Subject: Mobile laser cleaning robot

We are a young company that strips rust and old paint from large welded steelwork by laser instead of grit. Today our people hold the laser head by hand. We want a driverless vehicle with a six-axis robot arm that does it, with laser, cooling and controls on board. Pilot customers are waiting, so the first machines must be in their halls within a year. After that we need 20 a year, at a build cost under €140,000 each. The arm must be ours to build and repair, not a robot maker's closed product.

The steelwork stands up to 1.2 m from the vehicle's side, and we clean it between 1.5 and 2.5 m above the floor, in strips at least 90 mm wide. The arm must return to a spot within 1 mm. Later heads weigh up to 30 kg and fit an ISO 9409-1-100-6-M8 flange. The laser is settled: 1000 W, pulsed, 1064 nm, in 19-inch water-cooled units, with a QBH fibre that mustn't bend tighter than 150 mm radius.

Our trailer takes 3.4 x 1.8 m and 2.8 t. In the hall the machine drives at 0.4 m/s, closes up to the work sideways, and copes with floors 8 mm out of level. It needs an hour's driving a day off the mains. For cleaning there is a 380 V, 32 A three-phase supply with IEC 60309-2 connectors.

The air carries grinding dust, so we want IP54 for all electronics. Driving must follow ISO 3691-4. Cleaning happens in a closed room with a door switch. People lean on things: whatever fences the deck must take a 300 N push.

We work with the usual job shops: foundries, moulders, turning and milling, sheet metal, welding, printing, tube work, gear cutting, coating and electronics.

---

**What the reach asks for**

The farthest work lies 750 + 1200 = 1950 mm from the vehicle's middle, up to 2.5 m high. A scanning head with a 254 mm lens puts its focus about 0.5 m beyond the wrist centre and 270 mm above it. So the wrist must get 1450 mm out, at heights from 1230 to 2230 mm.

I put the arm in the middle of the deck. At one end it would leave room for one large cabinet, but its weight would hang over one pair of wheels. In the middle, the robot cabinet and console balance laser and chiller. The shoulder sits 350 mm out and 1278 mm above the floor. A link of 850 and a forearm of 820, offset 145, reach 850 + 833 = 1683 mm from it. The farthest point needs √(1100² + 952²) = 1455 mm. At the lowest point the link still leans up at about 46°, so it passes over a fence 1288 mm high.

**Torque at the joints**

I estimate 110 kg for the link arm, 155 for the forearm with its motors, 40 for the wrist, and take the full 30 kg at the flange. The low, far point loads the shoulder most: (110 × 0.28 + 155 × 0.6 + 40 × 1.1 + 30 × 1.4) × 9.81 = 2.1 kN m. A 20 N m servo through 171:1 at 85% gives 2.9 kN m. Stretched out straight and level, the arm would need 3.0 kN m, so that pose is for passing through only.

- A1 lifts nothing; it only swings an inertia of about 400 kg m² at the farthest work. Its 2200 N m brings it to 128°/s in 0.4 s.
- A3 needs 0.8 kN m and has 1.5.
- A4 and A5 hold 30 kg at 0.34 m, 100 N m, and have 260 and 245. A6 needs 80 and has 200.

All six reducers are bought cycloidal units whose own bearings carry the joints; at A5 a ball bearing on the far side helps. Their tilting capacity is to be confirmed at ordering. The shoulder's carrier is held by twelve M16 screws of class 12.9 on a 190 circle: 12 × 140 kN × 0.15 × 0.095 m = 24 kN m of friction against a 7 kN m peak.

For A1 I could buy a hollow reducer and lead the cables through it. The cost aim decides against that. The motor stands on the axis of a solid unit, and the cables loop round the pedestal under it, inside a drum 550 mm across. A tipping stop lets the joint turn ±185°.

**Getting power past the elbow**

Three 7 kg motors at the wrist would be simple, but moving them from behind the elbow to the front adds about 21 × 1.1 × 9.81 = 230 N m at A3. I keep them behind the elbow and run three concentric shafts through the forearm. Belts and bevel gears lie ahead of the last reducers, so their backlash is divided by 56 to 73, which the 1 mm target needs. The motors of A4 and A5 drive through pulleys on their own bearings, so belt pull stays off the motor shafts.

**Castings without dies**

At twenty a year, with pilots waiting, dies make no sense. Base and column are sand-cast ductile iron; link arm, forearm and wrist housings are sand-cast A356. A welded link would need hubs, stops and cable bosses added one by one. The cast one has 15 mm walls, and even the full 7 kN m gives only about 11 MPa at its slimmest section (W about 650 cm³), so stiffness and pouring set the wall. Short bearing sleeves are turned from 6061, and the fork's cheeks are milled from plate. Cabinets, covers and skirts are laser-cut sheet, mostly 2 mm, with clinch nuts where a thread is needed.

**A vehicle that drives sideways and then stands still**

Two fixed wheels with differential steering would be cheaper, but can't close up sideways. So two drive wheels, 1775 mm apart, each steer ±95°, and four swivel castors carry most of the weight. Each drive wheel hangs on four springs of 8 mm wire. At 47 N/mm and 25 mm of compression they press it down with 4.7 kN, and with 1.7 kN at the slack end of their ±16 mm travel. Rolling drag is about 2400 × 9.81 × 0.02 = 470 N. One wheel at 1.7 kN grips with 0.7 kN even at a friction of 0.4.

Springs and castors would let the arm rock, so four 15 kN jacks take the vehicle while it cleans: 60 kN against 23.5 kN of weight.

The frame is welded box tube. The arm's 30 mm plate sits between four 120 x 120 beams. This seat, 920 x 1376 mm, is welded first, then faced and drilled, then built into the frame, so the pull of its own welds doesn't end up in the arm's foot.

**Mains for cleaning, battery for driving**

Six hours of cleaning at 15 kW from batteries would take 90 kWh, over 800 kg at this battery's 88 kg for 9.6 kWh. It would also break the cost aim. So a trailing cable feeds laser, chiller and arm, and a 48 V, 200 Ah battery feeds travel, steering, jacks, safety devices and lamps. Pushing the mains connector on takes power from the wheels.

Motor cables and hoses run under the deck, up through the base, round its loop, and up a tube on the link arm. That harness turns at 65 mm radius where it enters the base, too tight for the fibre. The fibre therefore loops over the deck in steel armour, joins the tube at the shoulder and arches into the head from above.

**Assembly and service**

Frame, drive modules, trays and deck come first. Cabinets are built aside and bolted on, then come covers, skirts and rails. The arm, also built aside, goes down on two locating pins and is held by eight M20 screws; the head follows. The harness is laid and tied through hand holes in the base. Doors lift off their pins. The chiller has to be unbolted and lifted out for repair.

**Check against the brief**

- Work area: met by geometry, with 1455 of 1683 mm used. For work close beside it the vehicle has to stand off.
- Strip width: met, 4 × 5.6° over 254 mm gives 99 mm.
- Return within 1 mm: to be tested.
- 30 kg: the motors hold it throughout the work area, but not straight and level; the reducers' tilting load is to be confirmed. Flange: met, with six M8 on a 100 mm circle round a 63 mm pilot.
- Laser: met, with a pulsed 1000 W, 1064 nm module, 19-inch and water-cooled. Fibre: met with the arm at rest, as all its bends are laid out at 150 mm. At the laser's socket that takes 150 × tan 47° = 161 mm, and the bend reaches 170 out; with 155 it would come to only 148.5. To be tested in motion. Its loop on the deck has no guide, which is a weak spot. A guide must keep it clear of the arm, as a fibre torn at 1000 W can start a fire. Its shape has to be worked out over the whole turn of A1.
- Trailer: met at 3040 x 1611 mm over safety edges, scanner plates and cable hook, with the arm turned lengthwise. The fibre's arch then stands about 3 m high. Mass is estimated at 2.4 t, to be weighed.
- Driving: met at 0.5 m/s, in turns and to either side too, as both flanks are scanned. With one flank blind, only 0.1 m/s would be safe there.
- Sideways approach: met, with ±95° of steering.
- 8 mm floors: met. With two castors at opposite corners 8 mm up, the stiff frame can tip until the middle of one end stands 12 mm high. The drive wheel there needs 12 + 8 × 370 / 1145 = 14.6 mm of travel, and has 16; ±10 would miss that by 4.6 mm. The 1.4 mm left must cover the scatter of the welded wheel seats, whose tolerance has to be worked out. The slack end still leaves 4 × 47 × 9 = 1.7 kN on the wheel, and 0.7 kN of grip.
- An hour off the mains: met; about 0.5 kW from 9.6 kWh.
- Supply: to be tested; 18 kW draws 27 A at a power factor of 1, and the full 32 A at 0.86. The loads' joint power factor has to be worked out. Connector: met, with a five-pole 32 A inlet to IEC 60309-2.
- IP54: robot cabinet and console are built for it, to be tested. The console's 31 leads pass a membrane seal, as a plain bush, 45 cm² inside and with 9 cm² of leads, would leave 45 - 9 = 36 cm² open. Laser cabinet and chiller miss it, through open cable holes or vent slots. So do battery and drivers, in open trays under the deck. The head isn't shown to meet it: seals at its galvos, lens and collimator have to be worked out. The laser cabinet needs a membrane seal in its cable hole, gaskets under its lid, vent panel and back, and filter fans and outlet filters in place of its open slots; the chiller's controls and both trays need closed housings. The cooling of the laser cabinet and of these housings has to be worked out.
- ISO 3691-4: to be tested. The two scanners stand at opposite corners, and each sees one end and one flank, so 2 × 2 = 4 sides are watched. With both on the working side one flank would be blind, and an operator would have to walk there with an enabling switch. Even with both drive wheels at the slack end, 2 × 0.7 = 1.4 kN of grip stops the vehicle from 0.5 m/s in 2400 × 0.5² / (2 × 1400) = 0.21 m. The scanners' fields are set to that, the controls' delay and a margin, and follow the steering.
- Door switch: it has a socket, and an open door drops the laser's interlock and contactor; to be tested.
- 300 N push: a fence bar sees 300 × 593 / 4 / 464 = 96 MPa, and mild steel yields at 235, met; the whole fence is to be tested.
- Own arm: met; only its motors, reducers and standard parts are bought.
- First machines within a year: to be tested; no piece waits for a die, but delivery times have still to be asked for.
- Cost: not costed; the sum against €140,000 has to be done before release. The solid A1 reducer, sand castings, cut sheet and small battery serve it.

Other weak spots: at A5 the screws' friction holds 610 N m, which only equals the peak that the drive could give. The controller therefore limits it to 400 N m, for 610 / 400 = 1.5 against slipping, with a pin in reserve. That joint ends metal on metal. It needs buffers, and their place and the angle that they cost have to be worked out. A6 hangs on six screws of the same size and circle, and its 500 N m peak leaves only 610 / 500 = 1.2, so it must be limited to 400 N m too. The space kept for the mains distribution and the chiller's starter is probably too small, and has to be worked out from their parts. The column is thick near its plate, so I want the first casting cut open there.

The model that follows doesn't yet have the fibre's guide, the seals, filters, housings and cooling that IP54 still asks for, the buffers at A5, the lower limit at A6, or more room for distribution and starter. All of them must be settled before I release it.

design.py (build123d, millimetres) builds the pieces and their assembly, and ends with product, the parts list, where each made piece names the folder of its shop programs. Its other words: bodies: what moves as one, the first standing still; joins: how the copies of a body hold; joints: a tree, each at 0 in the pose drawn; stops: copies that meet at the end of a range; couples: gears, screws, belts and cables; rolls: how it runs on the floor; springs: their two ends; cables: drawn only; order: each copy with the way it comes from, and how far; show: about six seconds of the product at work; along: threaded on before the wire is fixed; yearly: how many are made in a year; spec: the ratings, loads, sizes and flows of such a product; drives: what moves each axis; tools: tool points with their payload. Part 1 of 7:

FILE: design.py
"""Mobile laser cleaning robot: a guided vehicle with a six-axis arm, its controller, a console, a 1000 W laser and a chiller."""

import functools
import math
from bisect import bisect
from collections import namedtuple
from contextlib import contextmanager
from itertools import accumulate

from build123d import *


# ---------------------------------------------------------------- standard sizes
PITCH = {3: 0.5, 4: 0.7, 5: 0.8, 6: 1, 8: 1.25, 10: 1.5, 12: 1.75, 16: 2, 20: 2.5}
TAP_DRILL = {3: 2.5, 4: 3.3, 5: 4.2, 6: 5, 8: 6.8, 10: 8.5, 12: 10.2, 16: 14, 20: 17.5}
CLEAR = {3: 3.4, 4: 4.5, 5: 5.5, 6: 6.6, 8: 9, 10: 11, 12: 13.5, 16: 17.5, 20: 22}
CLEAR_COARSE = {5: 5.8}  # ISO 273, for screws that stand far apart
CAP_HEAD = {3: (5.5, 2.5), 4: (7, 3), 5: (8.5, 4), 6: (10, 5), 8: (13, 6), 10: (16, 8), 12: (18, 10), 16: (24, 14), 20: (30, 17)}  # ISO 4762: head, key
BUTTON_HEAD = {5: (9.5, 2.75, 3), 6: (10.5, 3.3, 4), 8: (14, 4.4, 5)}  # ISO 7380: head, height, key
SUNK_HEAD = 2.24  # ISO 10642, in thread diameters
BEARINGS = {"6001": (12, 28, 8), "6002": (15, 32, 9), "6005": (25, 47, 12), "6008": (40, 68, 15), "61812": (60, 78, 10), "61907": (35, 55, 10), "HK1210": (12, 16, 10), "HK2512": (25, 32, 12)}
SLIP, WIDE_SLIP = 0.04, 0.2  # play of a spigot, and of one over 200
TIGHT, DRIVEN, SHRUNK = 0.02, 0.03, 0.04  # interference of a bearing or small dowel; of a large dowel or a hub on 12; of a larger hub
PIN_LAND, PIN_WAIST = 0.3, 0.8  # a diamond pin's two lands, and its width along the way that it leaves free, in diameters
SMALL_SEAT = 0.01  # interference of a bearing on a shaft: k5 to m5
CUP_FIT = {"HK1210": 0.015, "HK2512": 0.02}  # interference of the needle cups: N6
SHAFT_SEALS, SEAL_GRIP = {12: (16, 3), 25: (35, 7)}, 0.2  # lip seals between the concentric shafts: seat and width; interference of their rubber
CIRCLIPS = {12: (11.5, 1.1, 1, 15.5), 25: (23.9, 1.3, 1.2, 30)}  # DIN 471: groove and its width, thickness, outside
CLINCH = {5: (6.4, 8.7, 2), 6: (8.7, 11, 4), 8: (10.5, 12.7, 5.5)}  # self-clinching nuts: hole, body, height
WIDE_WASHER = (23, 8.4, 4)  # DIN 6340 M8, thick enough to bridge a slot
HARD_WASHERS = {6: (14, 6.4, 4), 8: (17, 8.4, 4), 12: (28, 13, 5), 16: (33, 17, 5)}  # under the carriers' screws: 230 MPa at most on aluminium at full preload
END_WASHERS, END_WASHER_T = {5: 20, 6: 28}, 4  # countersunk shaft end washers
STOCK = 3  # on the machined faces of castings
SHEET, LID_T = 2, 3
EDGE_BREAK = 0.3  # cut edges of sheet and plate are dressed by hand before bending and coating, and drawn square

# ---------------------------------------------------------------- the arm's axes
DECK_Z, DECK_T = 470, 5
FRAME_TOP = DECK_Z - DECK_T
A1_TURN = -3
A2_OUT, A2_UP, LINK_LENGTH, ELBOW_UP, FOREARM_LENGTH, FLANGE_OUT = 350, 815, 850, 145, 820, 170

# Cycloidal reducers: case, spigot and bolt circle, flange and overall length, carrier and its bolt circle, pinion, plane of the spur gears, diamond pin
Reducer = namedtuple("Reducer", "d spigot spigot_h pcd n m flange length carrier out_pcd out_n out_m pinion gears dowel")
MAIN_GEAR = Reducer(325, 284, 8, 304, 16, 12, 70, 125, 245, 190, 12, 16, 28, (22, 36), (12, 32))
ELBOW_GEAR = Reducer(280, 240, 8, 260, 12, 12, 60, 104, 204, 150, 9, 12, 28, (22, 36), (12, 32))
ROLL_GEAR = Reducer(168, 134, 6, 151, 8, 8, 40, 72, 118, 92, 6, 8, 50, (8, 22), (8, 16))
WRIST_GEAR = Reducer(136, 108, 4, 122, 8, 6, 30, 54, 96, 78, 6, 6, 15, (6, 16), (8, 16))
GEARS = {"A1": MAIN_GEAR, "A2": MAIN_GEAR, "A3": ELBOW_GEAR, "A4": ROLL_GEAR, "A5": WRIST_GEAR, "A6": WRIST_GEAR}
RATIO = {"A1": 129, "A2": 171, "A3": 129, "A4": 69, "A5": 73, "A6": 56}

# Servo motors: flange, length, body across flats and corners, pilot, bolt circle, shaft
Servo = namedtuple("Servo", "side length flats corners flange pilot pilot_h pcd m shaft shaft_l")
A1_MOTOR = Servo(180, 345, 176, 178, 18, 114.3, 4, 200, 12, 32, 50)
A2_MOTOR = A1_MOTOR._replace(length=275)
A3_MOTOR = A1_MOTOR._replace(length=205)
WRIST_MOTOR = Servo(128, 195, 124, 130, 12, 110, 5, 145, 8, 19, 35)
ADAPTER_T, ADAPTER_SPIGOT, ADAPTER_SPIGOT_H = 22, 260, 12  # the motor flange between casting and reducer
GREASE_PCD, PLUG, ZERO_HOLE = 204, 10, (4, 7)  # fill and drain plugs beside the motors; the holes for the zeroing gauge

# Base
BASE_R, BASE_H, BASE_WALL, BASE_FLOOR = 275, 484, 10, 30
FOOT_BORE, FOOT_R, FOOT_PCD, FOOT_BOLTS, DOWEL_PCD, FOOT_SUNK = 320, 328, 610, 8, 390, 2
FOOT_FLAT = (100, 10, 34)  # the flats under the bolts' heads: their cutter, its width, and how far outside the bolt it stands
BAY_ANGLE, BAY_OUT, BAY_W, BAY_H, BAY_HOLE_R = -40, 345, 156, 300, 285  # the bay where the cables come in
HATCH_OUT, HATCH, HATCH_Z, HATCH_LAP, BASE_DRAFT = 305, (100, 190), 165, (15, 23), 1.5  # a hand hole in the bay, and one opposite
A1_STOP_ANGLE, A1_STOP_R, STOP_PAD = 95, 292, (288, 184, 400)  # the drag stop's pad: out, wide, high
TOGGLE, TOGGLE_Z, TOGGLE_LEAN, TOGGLE_REST, TOGGLE_PIN = (135, 30, 20), 335, 35, 55, 20  # long, wide at the tip, thick
TOGGLE_HUB = 48  # the toggle tapers from this width to its tip
TOGGLE_FACED = 1  # off the plate's thickness, so that the toggle swings free under its shoulder screw
CABLE_HOLE = 64

# Column; rows are (y, z0, z1, x0, x1, fullness, parting)
COLUMN_ROWS = [(-322, 400, 540, -105, 105, 6, 0), (-270, 380, 570, -165, 165, 6, 0), (-180, 330, 634, -205, 205, 7, 0), (-60, 300, 734, -215, 210, 7, 0),
               (50, 300, 826, -200, 178, 7, 0), (150, 330, 910, -162, 92, 7, 0), (240, 400, 968, -122, 34, 6, 0), (335, 520, 960, -108, 30, 5, 0)]
COLUMN_WALL, PLATE_R, PLATE_Z, PLATE_T = 12, 315, 490, 20
A1_SEAT_Z, WELL_D, COLUMN_HOLE = 500, 275, (-40, 224)
BARREL_R, BARREL_LEFT, BARREL_RIGHT, BARREL_POCKET = 185, -124, 38, 310
EYE_BOSS, CABLE_EXIT_Z, WELL_WINDOW_Z, POCKET_WINDOW = (228, -95, 675), 585, 590, (-62, 246)
LINK_FACE = 165  # the carriers' faces on the link arm
A2_SEAT_X = LINK_FACE - MAIN_GEAR.length - ADAPTER_T
A1_CARRIER_Z = A1_SEAT_Z - ADAPTER_T - MAIN_GEAR.length
HUB_T, RECESS = 30, 5  # under the carriers' screws
BUFFER_D, A2_BUFFER_R, A2_BUFFER_ANGLES, A3_BUFFER_R, A3_BUFFER_ANGLES, BUFFER_SEAT, BUFFER_H = 40, 220, (-54, 153), 185, (-3, 41), 75, 55
BUFFER_STUD = (16, 22)

# Link arm; rows are (z, y0, y1, x0, x1, fullness outside and inside, parting)
LINK_ROWS = [(-195, -195, 195, 163, 330, (3, 8), 250), (20, -195, 195, 163, 338, (3, 8), 250), (160, -163, 163, 163, 358, (4, 8), 250), (310, -134, 134, 163, 360, (4, 8), 250),
             (550, -120, 120, 163, 346, (4, 8), 250), (710, -128, 128, 163, 326, (4, 8), 250), (835, -148, 148, 163, 306, (3, 8), 250), (998, -148, 148, 163, 296, (3, 8), 250)]
LINK_WALL, LINK_PARTING = 15, 250
COLLAR_X, COLLAR_D, STOP_KNOB, A3_LUG_X = 100, (336, 372), 64, 108
LINK_COVERS = [(0, 350, 228, 258), (LINK_LENGTH, 308, 182, 214)]  # z, seat, opening, cover
CONDUIT_D, CONDUIT_X, CONDUIT_Y, CONDUIT_BEND = 48, 408, -20, 150
CONDUIT_Z, CONDUIT_TURNS, CONDUIT_ENDS = (50, 690), (45, 25), 96
CLAMP_Z, CLAMP_SIZE, CLAMP_PITCH = (250, 660), (86, 30, 33), 66
CLAMP_HOLLOW = (64, 22)  # the clamps' bosses are cored out: across, and the floor that is left

# Forearm; rows are (y, z0, z1, x0, x1, fullness, parting)
FOREARM_REAR, FOREARM_FRONT, FOREARM_WALL = -180, 420, 13
FOREARM_ROWS = [(FOREARM_REAR - 5, 70, 250, -76, 72, 4, 0), (-90, 56, 246, -80, 72, 4, 0), (10, 0, 236, -82, 74, 4, 0), (110, -50, 232, -82, 74, 4, 0),
                (215, 10, 230, -80, 76, 3.5, 0), (325, 58, 230, -84, 82, 2.5, 0), (FOREARM_FRONT + 5, 58, 232, -87, 87, 2, 0)]
ELBOW_R, A3_MOTOR_X, A3_MOTOR_TILT = 148, -45, 25
A3_SEAT_X = LINK_FACE - ELBOW_GEAR.length
A3_SEAT_RIM = 8  # the wall behind the corner of the reducer's seat
BOX_PADS_Y, BOX_PAD_Z = (-40, 230), 250
CASE_REAR, CASE_FLOOR, CASE_HALF, CASE_TOP, CASE_BOLT_R, MOTOR_PLATE_T = -300, 15, 70, 262, 50, 5
A4_MOTOR_OFF, A5_MOTOR_OFF = 160, 150
A4_BELT_Y, A5_BELT_Y = -210, -236
QUILL_BEARING, QUILL_BORE, QUILL_HOUSING = "61907", 26, (67, 10, 14)  # the shafts of the motors' pulleys; their housing, its flange and that one's corners
BELT_PITCH, BELT_W, PULLEY_W, REAR_TEETH, WRIST_TEETH = 5, 15, 22, 40, 30  # HTD 5M
A4_TUBE, A5_TUBE, A6_SHAFT = (40, 31), (25, 15), 12
A4_NOSE = 44  # round the seal in the A4 pinion, under the roots of its teeth

# Wrist, about its centre
NECK_REAR, NECK_FRONT, NECK_HALF, NECK_HIGH, NECK_BORE = FOREARM_FRONT + ROLL_GEAR.length - FOREARM_LENGTH, -120, 89, 70, 112
NECK_WALL = 22
SHIM_T, SUPPORT, SUPPORT_BEARING_Y, STEADY_L = 2, (116, 6, 40), -140, 20  # the bevel pinions' bearings; the support's rim, its thickness and its hub
CHEEK_REAR, CHEEK_R, CHEEK_WALL, CHEEK_OUT, CHEEK_RIM, COVER_T, CAP_D, CAP_H = -245, (66, 75), 12, 134, 11, 4, 128, 6
CHEEK_BOLTS, CHEEK_DOWELS = [(y, side * z) for y, z in ((-276, 32), (-138, 44)) for side in (-1, 1)], [(-286, 0), (-160, 50)]
A5_BEVEL_Y, A6_BEVEL_Y, BEVEL_MODULE, BEVEL_TEETH, BEVEL_FACE, BEVEL_BACK = -235, -170, 2, 26, 10, 42
CARTRIDGE_D, CARTRIDGE_FLANGE, CARTRIDGE_PCD, CROSS_SHAFT = 60, (84, 6), 72, 15
WRIST_BELT_X, TRUNNION_FLANGE, TRUNNION_PCD = 121, (104, 6), 90
IDLER_Y, IDLER_D, IDLER_THROW, IDLER_HUB = -85, 30, 5, (22, 26)
SWING_R, SWING_LEFT, SWING_RIGHT, SWING_NOSE = 68, -38, 80, 100
TOOL_FLANGE_D, TOOL_PCD, TOOL_PILOT = 125, 100, 63  # ISO 9409-1-100-6-M8

# Cleaning head, about the wrist's centre
POST_D, POST_BORE, POST_Y, POST_Z = 38, 22, 207, (-36, 235)
HEAD_X, HEAD_HALF, HEAD_Z, BEAM_Z, FIBRE_X = (-34, 46), 40, (215, 325), 270, 18
SUCTION_D, SUCTION_WALL, SUCTION_LENGTH, GALVO_D, HEAD_CORNER = 55, 3, 260, 20, 6
MIRROR, MIRROR_LEAN, FIBRE_BEND = (17, 22), -45, 150  # for a beam of 10; the least radius that the fibre bears
FOCUS, SCAN_WIDTH = 254, 100  # of the field lens, and the longest line that it draws
SWEEPS = (round(math.degrees(SCAN_WIDTH / FOCUS) / 4, 1), 5)  # of the two mirrors each way: their drivers go no further, and the whole beam leaves the lens
LENS_D, LENS_MOUTH, LENS_FLANGE, LENS_BOLTS = 65, 61, (30, 39), (24, 33)

# Fibre box on the forearm
BOX_X, BOX_Y, BOX_Z, BOX_CORNER = (-183, 152), (-205, 335), (295, 400), (72, 100)

# ---------------------------------------------------------------- the vehicle
HALF_L, HALF_W, CORNER_R, CLEARANCE = 1500, 750, 90, 40
SKIRT_HALF, SKIRT_SCREW_X, SKIRT_SCREW_Z, COVER_SCREW_X = 1245, (400, 1220), (400, 165), 1266
SKIRT_SLOT = (7.5, CLEAR[5])  # under the screws' heads: they take up the frame's scatter along the skirt
SLOT_X, SLOT_Z, BUMPER_H, BUMPER_T, EDGE_T = 1392, (126, 214), 24, 4, 16
BEAM, WIDE_BEAM, LIGHT_BEAM, SEAT_TUBE = (60, 120, 5), (120, 120, 5), (60, 60, 5), (160, 80, 6)  # wide, high, wall
SIDE_BEAM_HALF, DRIVE_BEAM_Y, NOSE_HALF, ARM_PLATE_T, PAD_T, BOLT_PAD = 1400, 260, 650, 30, 15, 50
LOWER_BEAM_X = (370, 1340)  # battery and transformer slide out sideways between the lower beams
DRIVE_X, CASTOR_AT, JACK_AT, SEAT_PLATE, SEAT_BOLTS = 887.5, (572.5, 500), (1100, 600), (70, 87), (52.5, 70)
WHEEL_D, WHEEL_W, CASTOR_D, CASTOR_W, CASTOR_TRAIL, JACK_STROKE, JACK_CLEAR = 250, 80, 203, 75, 55, 80, 45
PAD_Z, DRIVE_PLATE_Z, RING_Z, TURRET_T, TURRET_HALF, TURRET_SIDE = (425, 450), (307, 322), 280, 20, 105, 125
ROD_XY, SPRING_TRAVEL, SPRING = (205, 175), 16, (8, 64, 5, 128)  # wire, outside, coils, free length: 4.8 kN on each drive wheel
GUIDE, GUIDE_FLANGE = (30, 45, 123), (74, 10, 60)  # bore, outside, length; flange, thickness, bolt circle
STEER_MODULE, RING_TEETH, PINION_TEETH, RING_PCD = 3, 90, 20, (232, 150)
TRAY_Y, TRAY_HALF, TRAY_W, TRAY_FLOOR, TRAY_T = 495, 348, 350, 64, 4
DECK_HOLES, DECK_HOLE_D, STOP_CABLE_HOLE = {"cabinet": (-830, -610), "console": (-1140, 420), "laser": (735, -420), "chiller": (900, 455), "junction": (530, 20)}, 80, (-553, 672)

# Guard rails
RAIL_FROM, RAIL_TO, RAIL_TOP, RAIL_MID, RAIL_W, RAIL_WALL, TOP_RAIL_H, LOW_RAIL_H = -583, 1340, 1288, 635, 40, 2.5, 60, 30
PANEL_FROM, PANEL_RETURN, PANEL_T, REAR_RAIL_HALF = 1300, 535, 3, 575
BAR_D, BAR_WALL, BAR_PITCH, FIRST_BAR, SIDE_BARS, REAR_BARS = 20, 2, 99, -440, 18, 11
RAIL_FEET_X, RAIL_FOOT, RAIL_STOPS_X = (-490, 300, 700), (84, 80), (-465, 1270)

# Cabinets, each about the middle of its front edge on the deck: half width, depth, underside, top
CABINET_AT, CABINET, LID_H, CORNER_POST = (-980, -732), (395, 545, 90, 955), 120, 55
CABINET_DOOR, DOOR_DEEP, CABINET_LOCK, DOOR_SCREWS_APART = ((-260, 380), (247, 905)), 14, (-213, 560), 515
CONNECTION_PANEL, AIR_SLOT, AIR_SLOT_Z = (CABINET_DOOR[0], (96, 243)), (440, 10), 920
HANGER_X, HANGER_Z, HANGER_BARS, HANGER_WIRE, HANGER_T = (197, 308), (405, 747), (442, 553), 6, 4
CONSOLE_AT, CONSOLE, DESK_Z, DESK_Y = (-1361, 360), (380, 511, 95, 1009), 805, (136, 385)
CONSOLE_DOOR, CONSOLE_LOCK = ((-372, 364), (100, 795)), (-325, 435)
BUTTON_Y, BUTTONS = 76, {"Black button": (-340, -285), "Green button": (-235, 140, 210), "Stop button": (-130,), "Red button": (70,), "Yellow button": (275,)}
SCREEN_X, SCREEN_UP, SCREEN_SIZE, BEACON_X, TOWER_X, LAMPS_Y = -200, 165, (190, 145), -310, 290, 441
LASER_AT, LASER, LASER_CHAMFER = (965, -620), (422, 560, 120, 1001), (50, 106)
VENT_X, VENT_Z, VENT_COLUMNS, VENT_ROWS, VENT_SLOT, LASER_LID = (-375, 375), (227, 853), 4, 21, (140, 10), ((-390, 355), (56, 550))
HANDLE_Y, HANDLE_Z, SHELF_Z, SHELF_RIM = (110, 450), 560, 455, 40
CHILLER_AT, CHILLER, FAN_AT, FAN_D, GUARD_R, GUARD_H, COLLAR_H = (1090, 60), (310, 630, 120, 953), (-10, 325), 400, 228, 78, 40
PANEL_HOLE, PANEL_THREAD = 22.3, 22  # IEC 60947-5-1
BOARD_SIZE, BOARD_HOLES, BOARD_T, STANDOFF_H = (130, 90), (60, 40), 1.6, 10
BOARD_TERMINALS = {"supply": (-44, -38), "inputs": (2.5, -38), "outputs": (7, 38)}

# ---------------------------------------------------------------- places and features
SUB = Mode.SUBTRACT
WAYS = {"+X": (1, 0, 0), "-X": (-1, 0, 0), "+Y": (0, 1, 0), "-Y": (0, -1, 0), "+Z": (0, 0, 1), "-Z": (0, 0, -1)}
FLIP = Rot(180, 0, 0)
CUTS = []  # the drilled and bored features of the piece last built, for its programs


def on(way, x=0, y=0, z=0):
    """A place on a face that looks that way."""
    return Location(Plane((x, y, z), x_dir=(0, 1, 0) if way[1] == "X" else (1, 0, 0), z_dir=WAYS[way]))


def polar(r, angle):
    return r * math.cos(math.radians(angle)), r * math.sin(math.radians(angle))


def ring(place, pcd, n, start=0):
    return [place * Pos(*polar(pcd / 2, start + 360 * k / n)) for k in range(n)]


def grid(place, xs, ys):
    return [place * Pos(x, y) for x in xs for y in ys]


def both(v):
    return -v, v


def moved(place, places):
    return [place * p for p in places]


def raised(places, h):
    return [p * Pos(0, 0, h) for p in places]


def turned(places, h=0):
    """The same holes seen from their other end, h along them."""
    return [p * Pos(0, 0, h) * FLIP for p in places]


def point(place, x=0, y=0, z=0):
    return [round(v, 3) for v in (place * Pos(x, y, z)).position]


def heading(place, way="+Z"):
    return [round(v, 6) for v in (place * Pos(*WAYS.get(way, way))).position - place.position]


def span(xs, ys, zs, mode=Mode.ADD, at=Location()):
    """A block between limits."""
    add(at * Solid.make_box(xs[1] - xs[0], ys[1] - ys[0], zs[1] - zs[0], Plane((xs[0], ys[0], zs[0]))), mode=mode)


def spun(profile):
    """A solid of revolution about z, from (radius, z) corners."""
    return Solid.revolve(Face(Wire.make_polygon([(r, 0, z) for r, z in profile])), 360, Axis.Z)


def lathed(profile, at=Location(), mode=Mode.ADD):
    add(at * spun(profile), mode=mode)


def rod(d, z0, z1, at=Location(), mode=Mode.ADD):
    """A cylinder along the z of one place, or of several."""
    shape = Solid.make_cylinder(d / 2, z1 - z0, Plane.XY.offset(z0))
    add([p * shape for p in (at if isinstance(at, list) else [at])], mode=mode)


def boss(d, z0, z1, at, mode=Mode.ADD, draft=2):
    """A cast boss: d across at its top z1, with draft down to z0."""
    lathed([(0, z0), (d / 2 + (z1 - z0) * math.tan(math.radians(draft)), z0), (d / 2, z1), (0, z1)], at, mode)


def stub(d, z0, z1, at, mode=Mode.ADD):
    """A cast boss that lies in the parting: its end is a flat cone, for draft."""
    lathed([(0, z0), (d / 2, z0), (d / 2, z1), (0, z1 + d / 50)], at, mode)


def prism(face, axis, a, b, mode=Mode.ADD, at=Location()):
    """An outline in (y, z), (x, z) or (x, y), extruded from a to b along X, Y or Z."""
    plane = {"X": Plane.YZ.offset(a), "Y": Plane.XZ.offset(-b), "Z": Plane.XY.offset(a)}[axis]
    add([at * Solid.extrude(plane * f, plane.z_dir * (b - a)) for f in face.faces()], mode=mode)


def outline(corners):
    """A flat face from (x, y) or (x, y, radius) corners."""
    edges, ends = [], []
    for k, c in enumerate(corners):
        a, p, b = (Vector(q[0], q[1]) for q in (corners[k - 1], c, corners[(k + 1) % len(corners)]))
        u, v, r = (a - p).normalized(), (b - p).normalized(), c[2] if len(c) > 2 else 0
        half = math.radians(u.get_angle(v)) / 2
        ends.append((p + u * (r / math.tan(half)), p + v * (r / math.tan(half)), r and p + (u + v).normalized() * (r / math.sin(half) - r)))
    for (start, end, middle), following in zip(ends, ends[1:] + ends[:1]):
        if middle != 0:
            edges.append(Edge.make_three_point_arc(start, middle, end))
        if (following[0] - end).length > 1e-6:
            edges.append(Edge.make_line(end, following[0]))
    return Face(Wire(edges))


def rect(xs, ys, r=0):
    return outline([(xs[0], ys[0], r), (xs[1], ys[0], r), (xs[1], ys[1], r), (xs[0], ys[1], r)])


def octagon(flats, corners):
    a, b = flats / 2, corners / math.sqrt(2) - flats / 2
    return outline([(a, -b), (a, b), (b, a), (-b, a), (-a, b), (-a, -b), (-b, -a), (b, -a)])


def strip(path, t=SHEET, r=None):
    """The section of a bent sheet: path is one of its faces, the metal lies to the left, r is the inside radius."""
    r, pts, near, far = r or t, [Vector(p[0], p[1]) for p in path], [], []
    lefts = [Vector(0, 0, 1).cross(b - a).normalized() for a, b in zip(pts, pts[1:])]
    for k, p in enumerate(pts):
        u, v = lefts[max(k - 1, 0)], lefts[min(k, len(lefts) - 1)]
        q, turn = p + (u + v) * (t / (1 + u.dot(v))), u.cross(v).Z
        radii = (0, 0) if abs(turn) < 1e-9 else (r + t, r) if turn > 0 else (r, r + t)
        near.append((p.X, p.Y, radii[0]))
        far.append((q.X, q.Y, radii[1]))
    return outline(near + far[::-1])


def tray(xs, ys, h, t=SHEET):
    """A sheet on z = 0 with its four edges bent up to h, and open corners."""
    gap = 2 * t + 1
    prism(strip([(xs[0], h), (xs[0], 0), (xs[1], 0), (xs[1], h)], t), "Y", ys[0] + gap, ys[1] - gap)
    prism(strip([(ys[0], h), (ys[0], 0), (ys[1], 0), (ys[1], h)], t), "X", xs[0] + gap, xs[1] - gap)


def holes(d, depth, places, kind="hole"):
    """Through holes ("hole", "reamed") or flat-bottomed ones ("flat"), into the faces at those places."""
    CUTS.extend(dict(kind=kind, d=d, depth=depth, at=p) for p in places)
    rod(d, -depth, 0, list(places), SUB)


def blind(d, depth, places, kind="blind"):
    """Drilled holes that end in the drill's point."""
    CUTS.extend(dict(kind=kind, d=d, depth=depth, at=p) for p in places)
    drill = spun([(0, 0), (d / 2, 0), (d / 2, -depth), (0, -depth - 0.3 * d)])
    add([p * drill for p in places], mode=SUB)


def tapped(m, depth, places, through=False):
    """Tapped holes; a blind one is drilled three pitches deeper than its thread."""
    CUTS.extend(dict(kind="tapped through" if through else "tapped", d=m, depth=depth, at=p) for p in places)
    r, deep = TAP_DRILL[m] / 2, depth + 3 * PITCH[m]
    floor = [(0, -depth)] if through else [(r, -depth), (r, -deep), (0, -deep - 0.6 * r)]
    tap = spun([(0, 0), (m / 2, 0), (m / 2, -depth), *floor])
    add([p * tap for p in places], mode=SUB)


def countersunk(m, depth, places):
    CUTS.extend(dict(kind="countersunk", d=m, depth=depth, at=p) for p in places)
    r, top = CLEAR[m] / 2, SUNK_HEAD * m / 2
    sink = spun([(0, 0), (top, 0), (r, r - top), (r, -depth), (0, -depth)])
    add([p * sink for p in places], mode=SUB)


def seat(d, place, high, open_d=0, lead=0):
    """A round seat or face milled down to the place from high above it; open_d is hollow already; lead is the chamfer at its mouth."""
    CUTS.append(dict(kind="seat", d=d, depth=high, at=place, open=open_d, lead=lead))
    mouth = [(d / 2, high - lead), (d / 2 + lead, high)] if lead else [(d / 2, high)]
    lathed([(0, 0), (d / 2, 0), *mouth, (0, high)], place, SUB)


def zero_holes(places):
    """Each joint has one on either side; the two pins of the zeroing gauge enter both only at the joint's zero."""
    blind(*ZERO_HOLE, places, "reamed blind")


def nut_holes(name):
    """The holes of a sheet's clinch nuts."""
    for m, t, places in NUTS[name]:
        holes(CLINCH[m][0], t, places)


def female(m, depth, places):
    """The tapped holes of a bought unit."""
    return [{"male": False, "d": m, "pitch": PITCH[m], "from": point(p), "to": point(p, z=-depth)} for p in places]


def male(m, z0, z1):
    return [{"male": True, "d": m, "pitch": PITCH[m], "from": [0, 0, z0], "to": [0, 0, z1]}]


# ---------------------------------------------------------------- lofted bodies
def section(x, y0, y1, z0, z1, n, mid, slope, side):
    """The outline across X at x: y0 to y1 wide at height mid, z0 to z1 high. n: 2 an ellipse, 3 full, 6 nearly square; (above, below) if they differ. Both halves lean in from mid by slope, the draft."""
    y, half, edges = (y0 + y1) / 2, (y1 - y0) / 2, []
    for high, power in zip((z1 - mid, z0 - mid), n if isinstance(n, tuple) else (n, n)):
        if abs(high) < 1e-6:
            edges.append(Edge.make_line((x, y1, mid), (x, y0, mid)))
            continue
        lean = min(slope * abs(high), 0.6 * half)
        turns = [k * math.pi / 400 for k in range(401)]
        rise = [abs(math.sin(t)) ** (2 / power) if 0 < k < 400 else 0 for k, t in enumerate(turns)]
        fine = [Vector(x, y + (half - lean * r) * math.copysign(abs(math.cos(t)) ** (2 / power), math.cos(t)), mid + high * r) for t, r in zip(turns, rise)]
        run = [0, *accumulate((b - a).length for a, b in zip(fine, fine[1:]))]
        spots = [(bisect(run, s := run[-1] * k / 12) - 1, s) for k in range(1, 12)]
        points = [fine[0], *(fine[i] + (fine[i + 1] - fine[i]) * ((s - run[i]) / (run[i + 1] - run[i])) for i, s in spots), fine[-1]]
        ways = [Vector(0, -lean, way * high).normalized() * (run[-1] / 12) for way in (1, -1)]
        edges.append(Edge.make_spline(points, ways, parameters=list(range(13)), scale=False))
    return Wire([edges[side < 0], Edge.make_line((x, y0, mid), (x, y1, mid))] if side else edges)


def rounded(s, depth, how):
    """Rows that close the end s over depth: a "dome", a barrel about "y" or "z" (which narrows at its tip, for draft), or "flat" with an edge of that radius."""
    x, y0, y1, z0, z1, n, mid = s
    y, out = (y0 + y1) / 2, []
    for f in (0.12, 0.2, 0.3, 0.4, 0.5, 0.6, 0.7, 0.8, 0.87, 0.93, 0.97, 0.99, 1):
        fy, fz = {"dome": (f, f), "y": (1, f), "z": (f, 1 - (1 - f) ** 4 * 1.3), "flat": (1, 1)}[how]
        edge = abs(depth) * (1 - f) * (how == "flat")
        out.append((x + depth * (1 - math.sqrt(1 - f * f)), y + (y0 - y) * fy + edge, y + (y1 - y) * fy - edge, mid + (z0 - mid) * fz + edge, mid + (z1 - mid) * fz - edge, n, mid))
    return out


def even(rows):
    """Rows at even steps, on curves that pass through the given ones and never overshoot them: a loft through uneven sections bulges."""
    flat = [(*r[:5], *(r[5] if isinstance(r[5], tuple) else (r[5], r[5])), r[6]) for r in rows]
    steps = [math.hypot(b[0] - a[0], max(abs(v - u) for u, v in zip(a[1:5], b[1:5]))) for a, b in zip(flat, flat[1:])]
    rates = [[(v - u) / h for u, v in zip(a, b)] for a, b, h in zip(flat, flat[1:], steps)]
    slopes = [rates[0], *([2 * p * q / (p + q) if p * q > 0 else 0 for p, q in zip(a, b)] for a, b in zip(rates, rates[1:])), rates[-1]]
    out, count = [], min(max(round(sum(steps) / 15), 20), 40)
    for i in range(count):
        s, k = i * sum(steps) / (count - 1), 0
        while k < len(steps) - 1 and s > steps[k]:
            s, k = s - steps[k], k + 1
        t, h = s / steps[k], steps[k]
        r = [(1 + 2 * t) * (1 - t) ** 2 * a + t * (1 - t) ** 2 * h * p + t * t * (3 - 2 * t) * b + t * t * (t - 1) * h * q for a, b, p, q in zip(flat[k], flat[k + 1], slopes[k], slopes[k + 1])]
        out.append((*r[:5], (r[5], r[6]), r[7]))
    return out


def laid(rows, wall, start, end, past):
    rows = [(*r[:5], r[5] if len(r) > 5 else 2.5, r[6] if len(r) > 6 else (r[3] + r[4]) / 2) for r in rows]
    if wall:
        slope = lambda k, i: (rows[min(k + 1, len(rows) - 1)][i] - rows[max(k - 1, 0)][i]) / (rows[min(k + 1, len(rows) - 1)][0] - rows[max(k - 1, 0)][0])
        rows = [(r[0], *(r[i] + wall * math.hypot(1, slope(k, i)) * (1 if i % 2 else -1) for i in range(1, 5)), *r[5:]) for k, r in enumerate(rows)]
    for way, how in ((1, start), (-1, end)):
        first, rest = (rows[0], rows[1:]) if way > 0 else (rows[-1], rows[-2::-1])
        first = (first[0] + way * (wall if how else -past * bool(wall)), *first[1:])
        rows = ((rounded(first, way * max(how[0] - wall, 1), how[1]) if how else [first]) + rest)[::way]
    return even(rows)


def body(rows, wall=0.0, start=None, end=None, side=0, past=1.0, draft=1.5, at=Plane.XY):
    """A smooth solid along X through rows (x, y0, y1, z0, z1, n, mid); n and mid may be left off; mid = z0 (a flat bottom) is for solid bodies with square or dome ends only.
    start, end: (depth, "dome", "y", "z" or "flat") closes that end inside the first or last x, round or with an edge radius, and the next row lies further in than depth; None cuts it square and leaves it open.
    With wall: the room inside, which runs past an open end. side: 1 or -1 gives only what lies above or below mid; a room then reaches 1 past it, so that a half shell is the one less the other. at: where X, Y and Z lie."""
    rows = [(*r[:6], r[6] - side * bool(wall)) for r in laid(rows, wall, start, end, past)]
    near = [(rows[max(k - 1, 0)], rows[min(k + 1, len(rows) - 1)]) for k in range(len(rows))]
    steep = [min(math.hypot(1, max(abs(b[1] - a[1]), abs(b[2] - a[2])) / (b[0] - a[0])), 4) for a, b in near]
    return Solid.make_loft([at * section(*r, math.tan(math.radians(draft)) * s, side) for r, s in zip(rows, steep)])


ALONG_Y = Plane((0, 0, 0), x_dir=(0, 1, 0), z_dir=(1, 0, 0))
ALONG_Z = Plane((0, 0, 0), x_dir=(0, 0, 1), z_dir=(1, 0, 0))


# ---------------------------------------------------------------- screws, bearings, seals
def hexagon(flats, z0, z1, mode=Mode.ADD):
    prism(outline([polar(flats / math.sqrt(3), 60 * k) for k in range(6)]), "Z", z0, z1, mode)


def hexagon_socket(key, top, depth):
    hexagon(key, top - depth, top, SUB)


def shank(m, length):
    return [(0, -length), (m / 2 - 0.5, -length), (m / 2, 0.5 - length)]


def make_cap_screw(m, length):
    head, key = CAP_HEAD[m]
    with BuildPart() as screw:
        lathed([*shank(m, length), (m / 2, 0), (head / 2, 0), (head / 2, 0.9 * m), (head / 2 - 0.1 * m, m), (0, m)])
        hexagon_socket(key, m, 0.55 * m)
    return screw.part


def make_button_screw(m, length):
    head, high, key = BUTTON_HEAD[m]
    with BuildPart() as screw:
        lathed([*shank(m, length), (m / 2, 0), (head / 2, 0), (head / 2, 0.15 * high), (0.38 * head, 0.7 * high), (0.22 * head, high), (0, high)])
        hexagon_socket(key, high, 0.6 * high)
    return screw.part


def make_sunk_screw(m, length):
    top = SUNK_HEAD * m / 2
    with BuildPart() as screw:
        lathed([*shank(m, length), (m / 2, m / 2 - top), (top, 0), (0, 0)])
        hexagon_socket(0.6 * m, 0, 0.45 * m)
    return screw.part


def make_set_screw(m, length):
    with BuildPart() as screw:
        lathed([*shank(m, length), (m / 2, 0), (0, 0)])
        hexagon_socket(m / 2, 0, 0.5 * m)
    return screw.part


def make_clinch_nut(m):
    """Its serrated collar, round which the sheet flows, is left off"""
    hole, outside, high = CLINCH[m]
    with BuildPart() as nut:
        lathed([(m / 2, -0.9), (hole / 2, -0.9), (hole / 2, 0), (outside / 2, 0), (outside / 2, high), (m / 2, high)])
    return nut.part


def make_nut(m, flats, high, flange=0):
    with BuildPart() as nut:
        hexagon(flats, 0, high)
        if flange:
            rod(flange, 0, 1.1)
        rod(m, 0, high, mode=SUB)
    return nut.part


def make_lock_nut():
    """ISO 7040 M8"""
    with BuildPart() as nut:
        hexagon(13, 0, 6.8)
        lathed([(0, 6.8), (6.1, 6.8), (6.1, 8.3), (5.2, 9.2), (0, 9.2)])
        rod(8, 0, 9.2, mode=SUB)
    return nut.part


RIVET_NUT_HOLE, RIVET_NUT_HEAD = 7, 1


def make_rivet_nut():
    """M5; the collar that setting folds behind the wall is left off"""
    r = RIVET_NUT_HOLE / 2
    with BuildPart() as nut:
        lathed([(2.5, -12), (r - 0.4, -12), (r, -11.6), (r, 0), (5, 0), (5, RIVET_NUT_HEAD), (2.8, RIVET_NUT_HEAD), (2.8, -6.5), (2.5, -6.5)])
    return nut.part


def make_end_washer(m):
    with BuildPart() as washer:
        rod(END_WASHERS[m], 0, END_WASHER_T)
        countersunk(m, END_WASHER_T, [Pos(0, 0, END_WASHER_T)])
    return washer.part


LUG_END = on("+X", 26.5, 0, 2.8)


def make_earth_stud():
    with BuildPart() as stud:
        lathed([(0, 0), (7.5, 0), (7.5, 1), (3, 1), (3, 15.5), (2.5, 16), (0, 16)])
    return stud.part


def make_earth_lug():
    with BuildPart() as lug:
        rod(12, 0, 1)
        span((0, 14), both(2.4), (0, 1))
        rod(6.7, -13.5, 0, LUG_END)
        rod(6.4, 0, 1, mode=SUB)
    return lug.part


def make_dowel(d, length):
    with BuildPart() as pin:
        lathed([(0, 0), (0.4 * d, 0), (d / 2, 0.1 * d), (d / 2, length - 0.1 * d), (0.4 * d, length), (0, length)])
    return pin.part


def make_diamond_pin(d, length):
    """The round half is pressed in; the other bears on two lands toward y, and leaves x free."""
    r, land, waist = (d - SLIP) / 2, PIN_LAND * d / 2, PIN_WAIST * d / 2
    edge = math.sqrt(r * r - land * land)
    with BuildPart() as pin:
        lathed([(0, length / 2), (r, length / 2), (r, length - 0.1 * d), (r - 0.08 * d, length), (0, length)])
        prism(outline([(waist, 0), (0, edge * waist / (waist - land)), (-waist, 0), (0, -edge * waist / (waist - land))]), "Z", 0, length, Mode.INTERSECT)
        lathed([(0, 0), (0.4 * d, 0), (d / 2, 0.1 * d), (d / 2, length / 2), (0, length / 2)])
    return pin.part


def make_bearing_ring(size, inner):
    bore, outside, width = BEARINGS[size]
    race = bore + 0.32 * (outside - bore)
    with BuildPart() as bearing:
        rod(race if inner else outside, 0, width)
        rod(bore if inner else race + 0.04, 0, width, mode=SUB)
    return bearing.part


def make_needle_bearing(size):
    bore, outside, width = BEARINGS[size]
    with BuildPart() as bearing:
        rod(outside, 0, width)
        rod(bore + SLIP, 0, width, mode=SUB)
    return bearing.part


def make_shaft_seal(d):
    """Its lip looks to +z, at the grease, and is drawn as it lies on the shaft, which goes in over a fitting sleeve"""
    (outside, wide), lip = SHAFT_SEALS[d], d / 2
    r, wall = (outside + SEAL_GRIP) / 2, (outside - d) / 8
    with BuildPart() as seal:
        lathed([(lip + wall, 0), (r, 0), (r, wide), (r - wall, wide), (r - wall, wall), (lip + 2 * wall, wall), (lip + wall, wide), (lip, wide), (lip, wide - wall)])
    return seal.part


def make_circlip(d):
    """Its eyes are left off"""
    groove, _, thick, outside = CIRCLIPS[d]
    with BuildPart() as clip:
        rod(outside, 0, thick)
        rod(groove, 0, thick, mode=SUB)
        span((0, outside), both(d / 10), (0, thick), SUB)
    return clip.part


def make_buffer():
    """A steel stop pin in a polyurethane sleeve, on a stud of its own."""
    m, long = BUFFER_STUD
    with BuildPart() as buffer:
        lathed([*shank(m, long), (m / 2, 0), (BUFFER_D / 2, 0), (BUFFER_D / 2, BUFFER_H - 3), (BUFFER_D / 2 - 3, BUFFER_H), (0, BUFFER_H)])
        hexagon_socket(14, BUFFER_H, 10)
    return buffer.part


# ---------------------------------------------------------------- cycloidal reducers: z = 0 is the case's mounting face, the output looks to +z
def case_bolts(gear, place=Location()):
    return ring(place, gear.pcd, gear.n, 180 / gear.n)


def carrier_bolts(gear, place=Location()):
    """Three groups, between the eccentric shafts."""
    each = gear.out_n // 3
    step = 88 / each
    return [place * Pos(*polar(gear.out_pcd / 2, 30 + 120 * group + step * (k - (each - 1) / 2))) for group in range(3) for k in range(each)]


def carrier_pin(gear, place=Location()):
    """The link's recess centres the carrier, and one diamond pin between the screws of a group clocks it; the pin's x points outward."""
    shift = 44 / 3 * (gear.out_n // 3 % 2)
    return place * Rot(0, 0, 30 + shift) * Pos(gear.out_pcd / 2, 0)


def pin_hole(gear, face):
    """In the link that lies on a carrier; face is the carrier's."""
    blind(gear.dowel[0] - TIGHT, gear.dowel[1] / 2 + 3, [carrier_pin(gear, face) * FLIP], "reamed blind")


def carrier_depth(gear):
    return 2 * gear.out_m + 2


def make_reducer_case(gear):
    """The pin ring, with the main bearings; the small sizes carry their input shaft in an end wall."""
    end, spigot = gear.length - 12, (gear.spigot - (WIDE_SLIP if gear.spigot > 200 else SLIP)) / 2
    with BuildPart() as case:
        lathed([(gear.carrier / 2 + 0.05, -gear.spigot_h), (gear.spigot / 2 - 1, -gear.spigot_h), (spigot, 1 - gear.spigot_h), (spigot, 0), (gear.d / 2, 0),
                (gear.d / 2, gear.flange), (gear.spigot / 2, gear.flange), (gear.spigot / 2, end), (gear.carrier / 2 + 0.05, end)])
        if gear in (WRIST_GEAR, ROLL_GEAR):
            rod(gear.carrier + 1, -gear.spigot_h, 2)
            rod(gear.pinion + 0.1, -gear.spigot_h, 2, mode=SUB)
        rod(CLEAR[gear.m], 0, gear.flange, case_bolts(gear), SUB)
    return case.part


def make_reducer_carrier(gear, through=0):
    """The output, with the three spur gears on its eccentric shafts; its bore is capped, or sealed round the shaft that runs through."""
    spur, bore, lip = (gear.carrier / 2 - 3 - gear.pinion / 2) / 2, gear.pinion / 2 + 2, through and through / 2 + 0.05
    shafts = ring(Location(), gear.pinion + 0.6 + 2 * spur, 3, 90)
    mouth, sunk = (through / 2 + 5.5, 4) if through else (bore, 1)
    with BuildPart() as carrier:
        lathed([(bore, gear.gears[1] + 2), (gear.carrier / 2, gear.gears[1] + 2), (gear.carrier / 2, gear.length - 1), (gear.carrier / 2 - 1, gear.length), (mouth, gear.length),
                (mouth, gear.length - sunk), (lip, gear.length - sunk), (lip, gear.length - 7), (bore, gear.length - 7)])
        rod(2 * spur, *gear.gears, shafts)
        rod(0.6 * spur, gear.gears[0] - 2, gear.gears[1] + 3, shafts)
        rod(0.9 * spur, gear.length - 4, gear.length, shafts, SUB)
        rod(gear.out_m, gear.length - carrier_depth(gear), gear.length, carrier_bolts(gear), SUB)
        rod(gear.dowel[0], gear.length - gear.dowel[1] / 2 - 2, gear.length, carrier_pin(gear), SUB)
    return carrier.part


def make_reducer_seal(gear):
    with BuildPart() as seal:
        lathed([(gear.carrier / 2 + 0.02, gear.length - 12), (gear.spigot / 2 - 1, gear.length - 12), (gear.carrier / 2 + 3, gear.length - 7), (gear.carrier / 2 + 0.02, gear.length - 7)])
    return seal.part


def key_way(shaft, z0, z1, play=0.0, mode=Mode.ADD):
    """A DIN 6885 key, or with play its way."""
    wide = 10 if shaft > 25 else 6 if shaft > 17 else 5
    span((0, shaft / 2 + 2.5 + play), both(wide / 2), (z0, z1), mode)


def make_input_gear(gear, motor_z):
    """The pinion, keyed and drawn by a screw on the shaft of a motor whose flange lies at motor_z."""
    shaft, tip = A1_MOTOR.shaft, motor_z + A1_MOTOR.shaft_l
    with BuildPart() as pinion:
        rod(shaft + 16, motor_z + 6, tip + 3)
        rod(gear.pinion, tip + 3, gear.gears[1] + 1)
        rod(shaft, motor_z + 6, tip, mode=SUB)
        key_way(shaft, motor_z + 6, tip, 0.3, SUB)
        rod(CLEAR[12], tip, gear.gears[1] + 1, mode=SUB)
    return pinion.part


def make_a5_input():
    """The pinion shaft, with a collar and seat for its bearing in the left cheek, and a keyway and centre thread for its pulley."""
    face, end = WRIST_GEAR.length, SHAFT_END + SWING_LEFT
    with BuildPart() as shaft:
        rod(WRIST_GEAR.pinion, -4, end)
        rod(WRIST_GEAR.pinion + 3, face - 3, face)
        rod(WRIST_GEAR.pinion + SMALL_SEAT, face, face + BEARINGS["6002"][2])
        key_shape(Pos(0, 0, SWING_LEFT) * KEY_SEAT, SUB)
        rod(5, end - 14, end, mode=SUB)
    return shaft.part


def make_a6_input():
    with BuildPart() as shaft:
        rod(WRIST_GEAR.pinion, 22 - SWING_NOSE, WRIST_GEAR.gears[1] + 1)
        for z in INPUT_BEARINGS:
            rod(WRIST_GEAR.pinion + SMALL_SEAT, z - SWING_NOSE, z - SWING_NOSE + BEARINGS["6002"][2])
    return shaft.part


A4_SEAL_Z = ROLL_GEAR.gears[1] + 1


def make_a4_input():
    """The hollow pinion, shrunk on the outer tube; its nose holds the seal that runs on the middle tube."""
    outside, wide = SHAFT_SEALS[A5_TUBE[0]]
    r, mouth = outside / 2, A4_SEAL_Z + wide + 1
    with BuildPart() as pinion:
        rod(ROLL_GEAR.pinion, -20, A4_SEAL_Z)
        lathed([(r, A4_SEAL_Z), (A4_NOSE / 2, A4_SEAL_Z), (A4_NOSE / 2, mouth), (r + LEAD_IN, mouth), (r, mouth - 1)])
        rod(A4_TUBE[0] - SHRUNK, -20, ROLL_GEAR.gears[1] - 2, mode=SUB)
        rod(A4_TUBE[1], -20, A4_SEAL_Z, mode=SUB)
    return pinion.part


# ---------------------------------------------------------------- servo motors: z = 0 is the flange, the shaft points to +z
def motor_bolts(motor, place=Location()):
    return ring(place, motor.pcd, 4, 45)


def motor_bays(motor):
    """Where stator, brake and resolver lie"""
    rear = 8 - motor.length
    return (rear + 62, -motor.flange - 6), (rear + 28, rear + 58), (rear + 4, rear + 22)


def motor_socket(motor, k):
    """The mouths of the angled power (0) and resolver (1) sockets; they look toward the flange."""
    return Pos(-motor.flats / 2 - 15, (1 - 2 * k) * 0.14 * motor.side, 70 - motor.length)


def make_motor_case(motor):
    stator, brake, resolver = motor_bays(motor)
    with BuildPart() as case:
        prism(octagon(motor.side, motor.pcd + 3 * motor.m), "Z", -motor.flange, 0)
        prism(octagon(motor.flats, motor.corners), "Z", 32 - motor.length, -motor.flange)
        prism(octagon(motor.flats - 5, motor.corners - 5), "Z", 29 - motor.length, 32 - motor.length)
        if motor == A1_MOTOR:
            rod(motor.flats - 8, -motor.length, 29 - motor.length)
        else:
            prism(octagon(motor.flats, motor.corners), "Z", -motor.length, 29 - motor.length)
        rod(motor.pilot - SLIP, 0, motor.pilot_h)
        for k in range(2):
            span((0, 18), both(10), (-32, -12), at=motor_socket(motor, k))
            rod(24, -34, 4, motor_socket(motor, k))
            rod(18, 0, 4, motor_socket(motor, k), SUB)
        rod(motor.flats - 20, resolver[0], stator[1], mode=SUB)
        rod(motor.shaft + 0.06, resolver[0] - 5, motor.pilot_h, mode=SUB)
        rod(CLEAR[motor.m], -motor.flange, 0, motor_bolts(motor), SUB)
    return case.part


def make_motor_ring(motor, bay):
    """The wound stator (0), the spring brake (1) or the resolver (2), in the case's bore"""
    with BuildPart() as unit:
        rod(motor.flats - 20, *motor_bays(motor)[bay])
        rod(motor.shaft + 1 if bay else 0.55 * motor.flats + 1.5, *motor_bays(motor)[bay], mode=SUB)
    return unit.part


def make_motor_rotor(motor):
    stator, brake, resolver = motor_bays(motor)
    with BuildPart() as rotor:
        rod(motor.shaft, resolver[0] - 4.9, motor.shaft_l)
        rod(0.55 * motor.flats, stator[0] + 6, stator[1] - 6)
        rod(motor.shaft + 10, stator[1] - 6, stator[1] - 0.1)
        key_way(motor.shaft, motor.pilot_h + 6, motor.shaft_l - 3)
        if motor != WRIST_MOTOR:
            rod(12, motor.shaft_l - 28, motor.shaft_l, mode=SUB)
    return rotor.part

def motor_flange_profile():
    """Between casting and reducer at A1 and A2: a spigot for the one, a recess for the other, a pilot bore for the motor"""
    top, bore, recess, spigot = -ADAPTER_T - ADAPTER_SPIGOT_H, A1_MOTOR.pilot / 2, MAIN_GEAR.spigot / 2, (ADAPTER_SPIGOT - WIDE_SLIP) / 2
    floor = -MAIN_GEAR.spigot_h - 0.5
    return [(bore + 1, top), (spigot - 1, top), (spigot, top + 1), (spigot, -ADAPTER_T), (MAIN_GEAR.d / 2, -ADAPTER_T), (MAIN_GEAR.d / 2, 0), (recess + 1, 0), (recess, -1), (recess, floor), (bore, floor), (bore, top + 1)]


def grease_ports(face):
    """Fill and drain, on either side of a motor; face is the one that its flange lies on."""
    return ring(face, GREASE_PCD, 2, 90)


def make_motor_flange():
    top = ADAPTER_T + ADAPTER_SPIGOT_H
    with BuildPart() as flange:
        lathed(motor_flange_profile())
        holes(CLEAR[MAIN_GEAR.m], ADAPTER_T, case_bolts(MAIN_GEAR))
        tapped(A1_MOTOR.m, 15, motor_bolts(A1_MOTOR, on("-Z", z=-top)))  # blind, so that no grease gets past the screws
        tapped(PLUG, top - MAIN_GEAR.spigot_h - 0.5, grease_ports(on("-Z", z=-top)), through=True)
    return flange.part


# ---------------------------------------------------------------- base
A1_UNIT = on("-Z", z=A1_SEAT_Z - ADAPTER_T)
PEDESTAL_UNDER, PEDESTAL_BORE = A1_CARRIER_Z - HUB_T, 118
BASE_CABLE = polar(BAY_HOLE_R, BAY_ANGLE - 4)
BASE_DOWELS = ring(on("-Z"), DOWEL_PCD, 2)
BASE_BOLTS, BASE_FLATS = (ring(Pos(0, 0, BASE_FLOOR), FOOT_PCD + 2 * out, FOOT_BOLTS, BAY_ANGLE + 180 / FOOT_BOLTS) for out in (0, FOOT_FLAT[2]))
BAYS = [(BAY_ANGLE, BAY_OUT), (BAY_ANGLE + 180, HATCH_OUT)]
HATCH_SCREWS = grid(Location(), both(HATCH[0] / 2 - 5), both(HATCH[1] / 2 + 12))
A1_ZERO = polar(BASE_R - 8 - BASE_WALL / 2, 180)


def pad_face(angle, out, z):
    """A place on the drafted face of a bay or pad of the base."""
    return Rot(0, 0, angle) * Pos(out, 0, 8) * Rot(0, -BASE_DRAFT, 0) * on("+X", z=z - 8)


HATCHES = [pad_face(*bay, HATCH_Z) for bay in BAYS]
TOGGLE_PIVOT = pad_face(A1_STOP_ANGLE, STOP_PAD[0], TOGGLE_Z)
TOGGLE_TAPER = math.degrees(math.asin((TOGGLE_HUB - TOGGLE[1]) / 2 / TOGGLE[0]))
TOGGLE_RESTS = [TOGGLE_PIVOT * Rot(0, 0, side * (TOGGLE_LEAN - TOGGLE_TAPER)) * Pos(-side * (TOGGLE_HUB + BUFFER_D) / 2, TOGGLE_REST) for side in both(1)]


def drafted(face, z0, z1, draft, at=Location(), mode=Mode.ADD):
    """An outline on z0 that draws in toward z1."""
    up = Face(face.outer_wire())
    up = up if up.normal_at().Z > 0 else -up
    add(at * Pos(0, 0, z0) * Solid.extrude_taper(up if z1 > z0 else -up, (0, 0, z1 - z0), draft), mode=mode)


@functools.cache
def base_casting():
    """The drum's outside, and its two cores: the ring where the cables loop, and the room in the pedestal."""
    bore, top, wall = FOOT_BORE / 2, A1_CARRIER_Z + RECESS + STOCK, BASE_R - BASE_WALL
    pad = Rot(0, 0, A1_STOP_ANGLE)
    with BuildPart() as drum:
        lathed([(0, -STOCK), (FOOT_R - 2, -STOCK), (FOOT_R, 8), (FOOT_R - 1, BASE_FLOOR + 2), (BASE_R + 5, BASE_FLOOR + 2), (BASE_R - 0.5, BASE_FLOOR + 8), (BASE_R - 8, BASE_H), (0, BASE_H)])
        for angle, out in BAYS:
            drafted(rect((150, out), both(BAY_W / 2), 10), 8, BAY_H, BASE_DRAFT, Rot(0, 0, angle))
        drafted(rect((200, STOP_PAD[0]), both(STOP_PAD[1] / 2), 14), 8, STOP_PAD[2], BASE_DRAFT, pad)
    with BuildPart() as loop:
        lathed([(182, BASE_FLOOR), (wall - 6, BASE_FLOOR), (wall - 0.5, BASE_FLOOR + 6), (wall - 8, BASE_H), (wall - 10, BASE_H + 50),
                (0, BASE_H + 50), (0, top), (146, top), (152, top - 6), (174, BASE_FLOOR + 6)])
        for (angle, out), hatch in zip(BAYS, HATCHES):
            drafted(rect((230, out - BASE_WALL - 0.5), both(BAY_W / 2 - BASE_WALL), 12), BASE_FLOOR, BAY_H - BASE_WALL, BASE_DRAFT, Rot(0, 0, angle))
            prism(rect(both(HATCH[0] / 2), both(HATCH[1] / 2), 15), "Z", -BASE_WALL - 4, 0, at=hatch)
        drafted(rect((220, STOP_PAD[0] - 15), both(STOP_PAD[1] / 2 - 14), 12), BASE_FLOOR, TOGGLE_Z - 25, BASE_DRAFT, pad)
        boss(CABLE_HOLE, -BASE_FLOOR - 1, 30, on("-Z", *BASE_CABLE), draft=1)
    with BuildPart() as room:
        lathed([(0, -53), (bore, -53), (bore + 2, -STOCK), (bore + 1, BASE_FLOOR), (138, PEDESTAL_UNDER - 12), (128, PEDESTAL_UNDER - 2), (PEDESTAL_BORE / 2 + 1, PEDESTAL_UNDER - 2), (PEDESTAL_BORE / 2, top), (0, top)])
    return drum.part, [loop.part, room.part]


def make_base():
    drum, cores = base_casting()
    under = carrier_bolts(MAIN_GEAR, on("-Z", z=PEDESTAL_UNDER))
    with BuildPart() as base:
        add(drum)
        add(cores, mode=SUB)
        seat(2 * FOOT_R + 4, on("-Z"), STOCK, FOOT_BORE)
        seat(306, on("+Z", z=A1_CARRIER_Z + RECESS), STOCK, 116)
        seat(MAIN_GEAR.carrier + WIDE_SLIP, on("+Z", z=A1_CARRIER_Z), RECESS, 116, 1)
        holes(28, 2, raised(under, 2), "flat")
        holes(CLEAR[16], HUB_T, under)
        pin_hole(MAIN_GEAR, on("-Z", z=A1_CARRIER_Z))
        rod(FOOT_FLAT[0], 0, FOOT_FLAT[1], BASE_FLATS, SUB)
        holes(CLEAR[20], BASE_FLOOR, BASE_BOLTS)
        holes(16 - DRIVEN, BASE_FLOOR, BASE_DOWELS, "reamed")
        tapped(5, BASE_WALL + 1, [hatch * p for hatch in HATCHES for p in HATCH_SCREWS], through=True)
        tapped(BUFFER_STUD[0], 32, [TOGGLE_PIVOT, *TOGGLE_RESTS], through=True)
        zero_holes([Pos(*A1_ZERO, BASE_H)])
    return base.part


def make_hatch_cover():
    with BuildPart() as cover:
        prism(rect(*(both(size / 2 + lap) for size, lap in zip(HATCH, HATCH_LAP)), 8), "Z", 0, SHEET)
        holes(CLEAR[5], SHEET, raised(HATCH_SCREWS, SHEET))
    return cover.part


def make_stop_toggle(faced=TOGGLE_FACED):
    """A1's drag stop: the column's buffer tips it over onto one rest or the other, and is stopped 186 degrees from the middle"""
    long, wide, thick = *TOGGLE[:2], TOGGLE[2] - faced
    (x0, y0), (x1, y1) = polar(TOGGLE_HUB / 2, TOGGLE_TAPER), polar(wide / 2, TOGGLE_TAPER)
    flanks = [Edge.make_line((side * x0, y0), (side * x1, long + y1)) for side in both(1)]
    ends = [Edge.make_three_point_arc((-x0, y0), (0, -TOGGLE_HUB / 2), (x0, y0)), Edge.make_three_point_arc((x1, long + y1), (0, long + wide / 2), (-x1, long + y1))]
    with BuildPart() as toggle:
        prism(Face(Wire(flanks + ends)), "Z", 0, thick)
        holes(TOGGLE_PIN, thick, [Pos(0, 0, thick)], "reamed")
    return toggle.part


def make_shoulder_screw():
    """ISO 7379"""
    r, long = (TOGGLE_PIN - 0.06) / 2, TOGGLE[2] + 0.4
    with BuildPart() as pivot:
        lathed([*shank(*BUFFER_STUD), (BUFFER_STUD[0] / 2, 0), (r, 0), (r, long), (15, long), (15, long + 13), (14, long + 14), (0, long + 14)])
        hexagon_socket(10, long + 14, 8)
    return pivot.part


# ---------------------------------------------------------------- column
A2_AXIS = on("+X", 0, A2_OUT, A2_UP)
A2_UNIT = A2_AXIS * Pos(0, 0, A2_SEAT_X + ADAPTER_T)
A2_BUFFERS = [A2_AXIS * Pos(*polar(A2_BUFFER_R, a), BUFFER_SEAT) for a in A2_BUFFER_ANGLES]
A1_BUFFER = on("-Z", *polar(A1_STOP_R, A1_STOP_ANGLE + 180 - A1_TURN), PLATE_Z)
EYE_BOSSES = [on(way, side * EYE_BOSS[0], *EYE_BOSS[1:]) for way, side in (("-X", -1), ("+X", 1))]
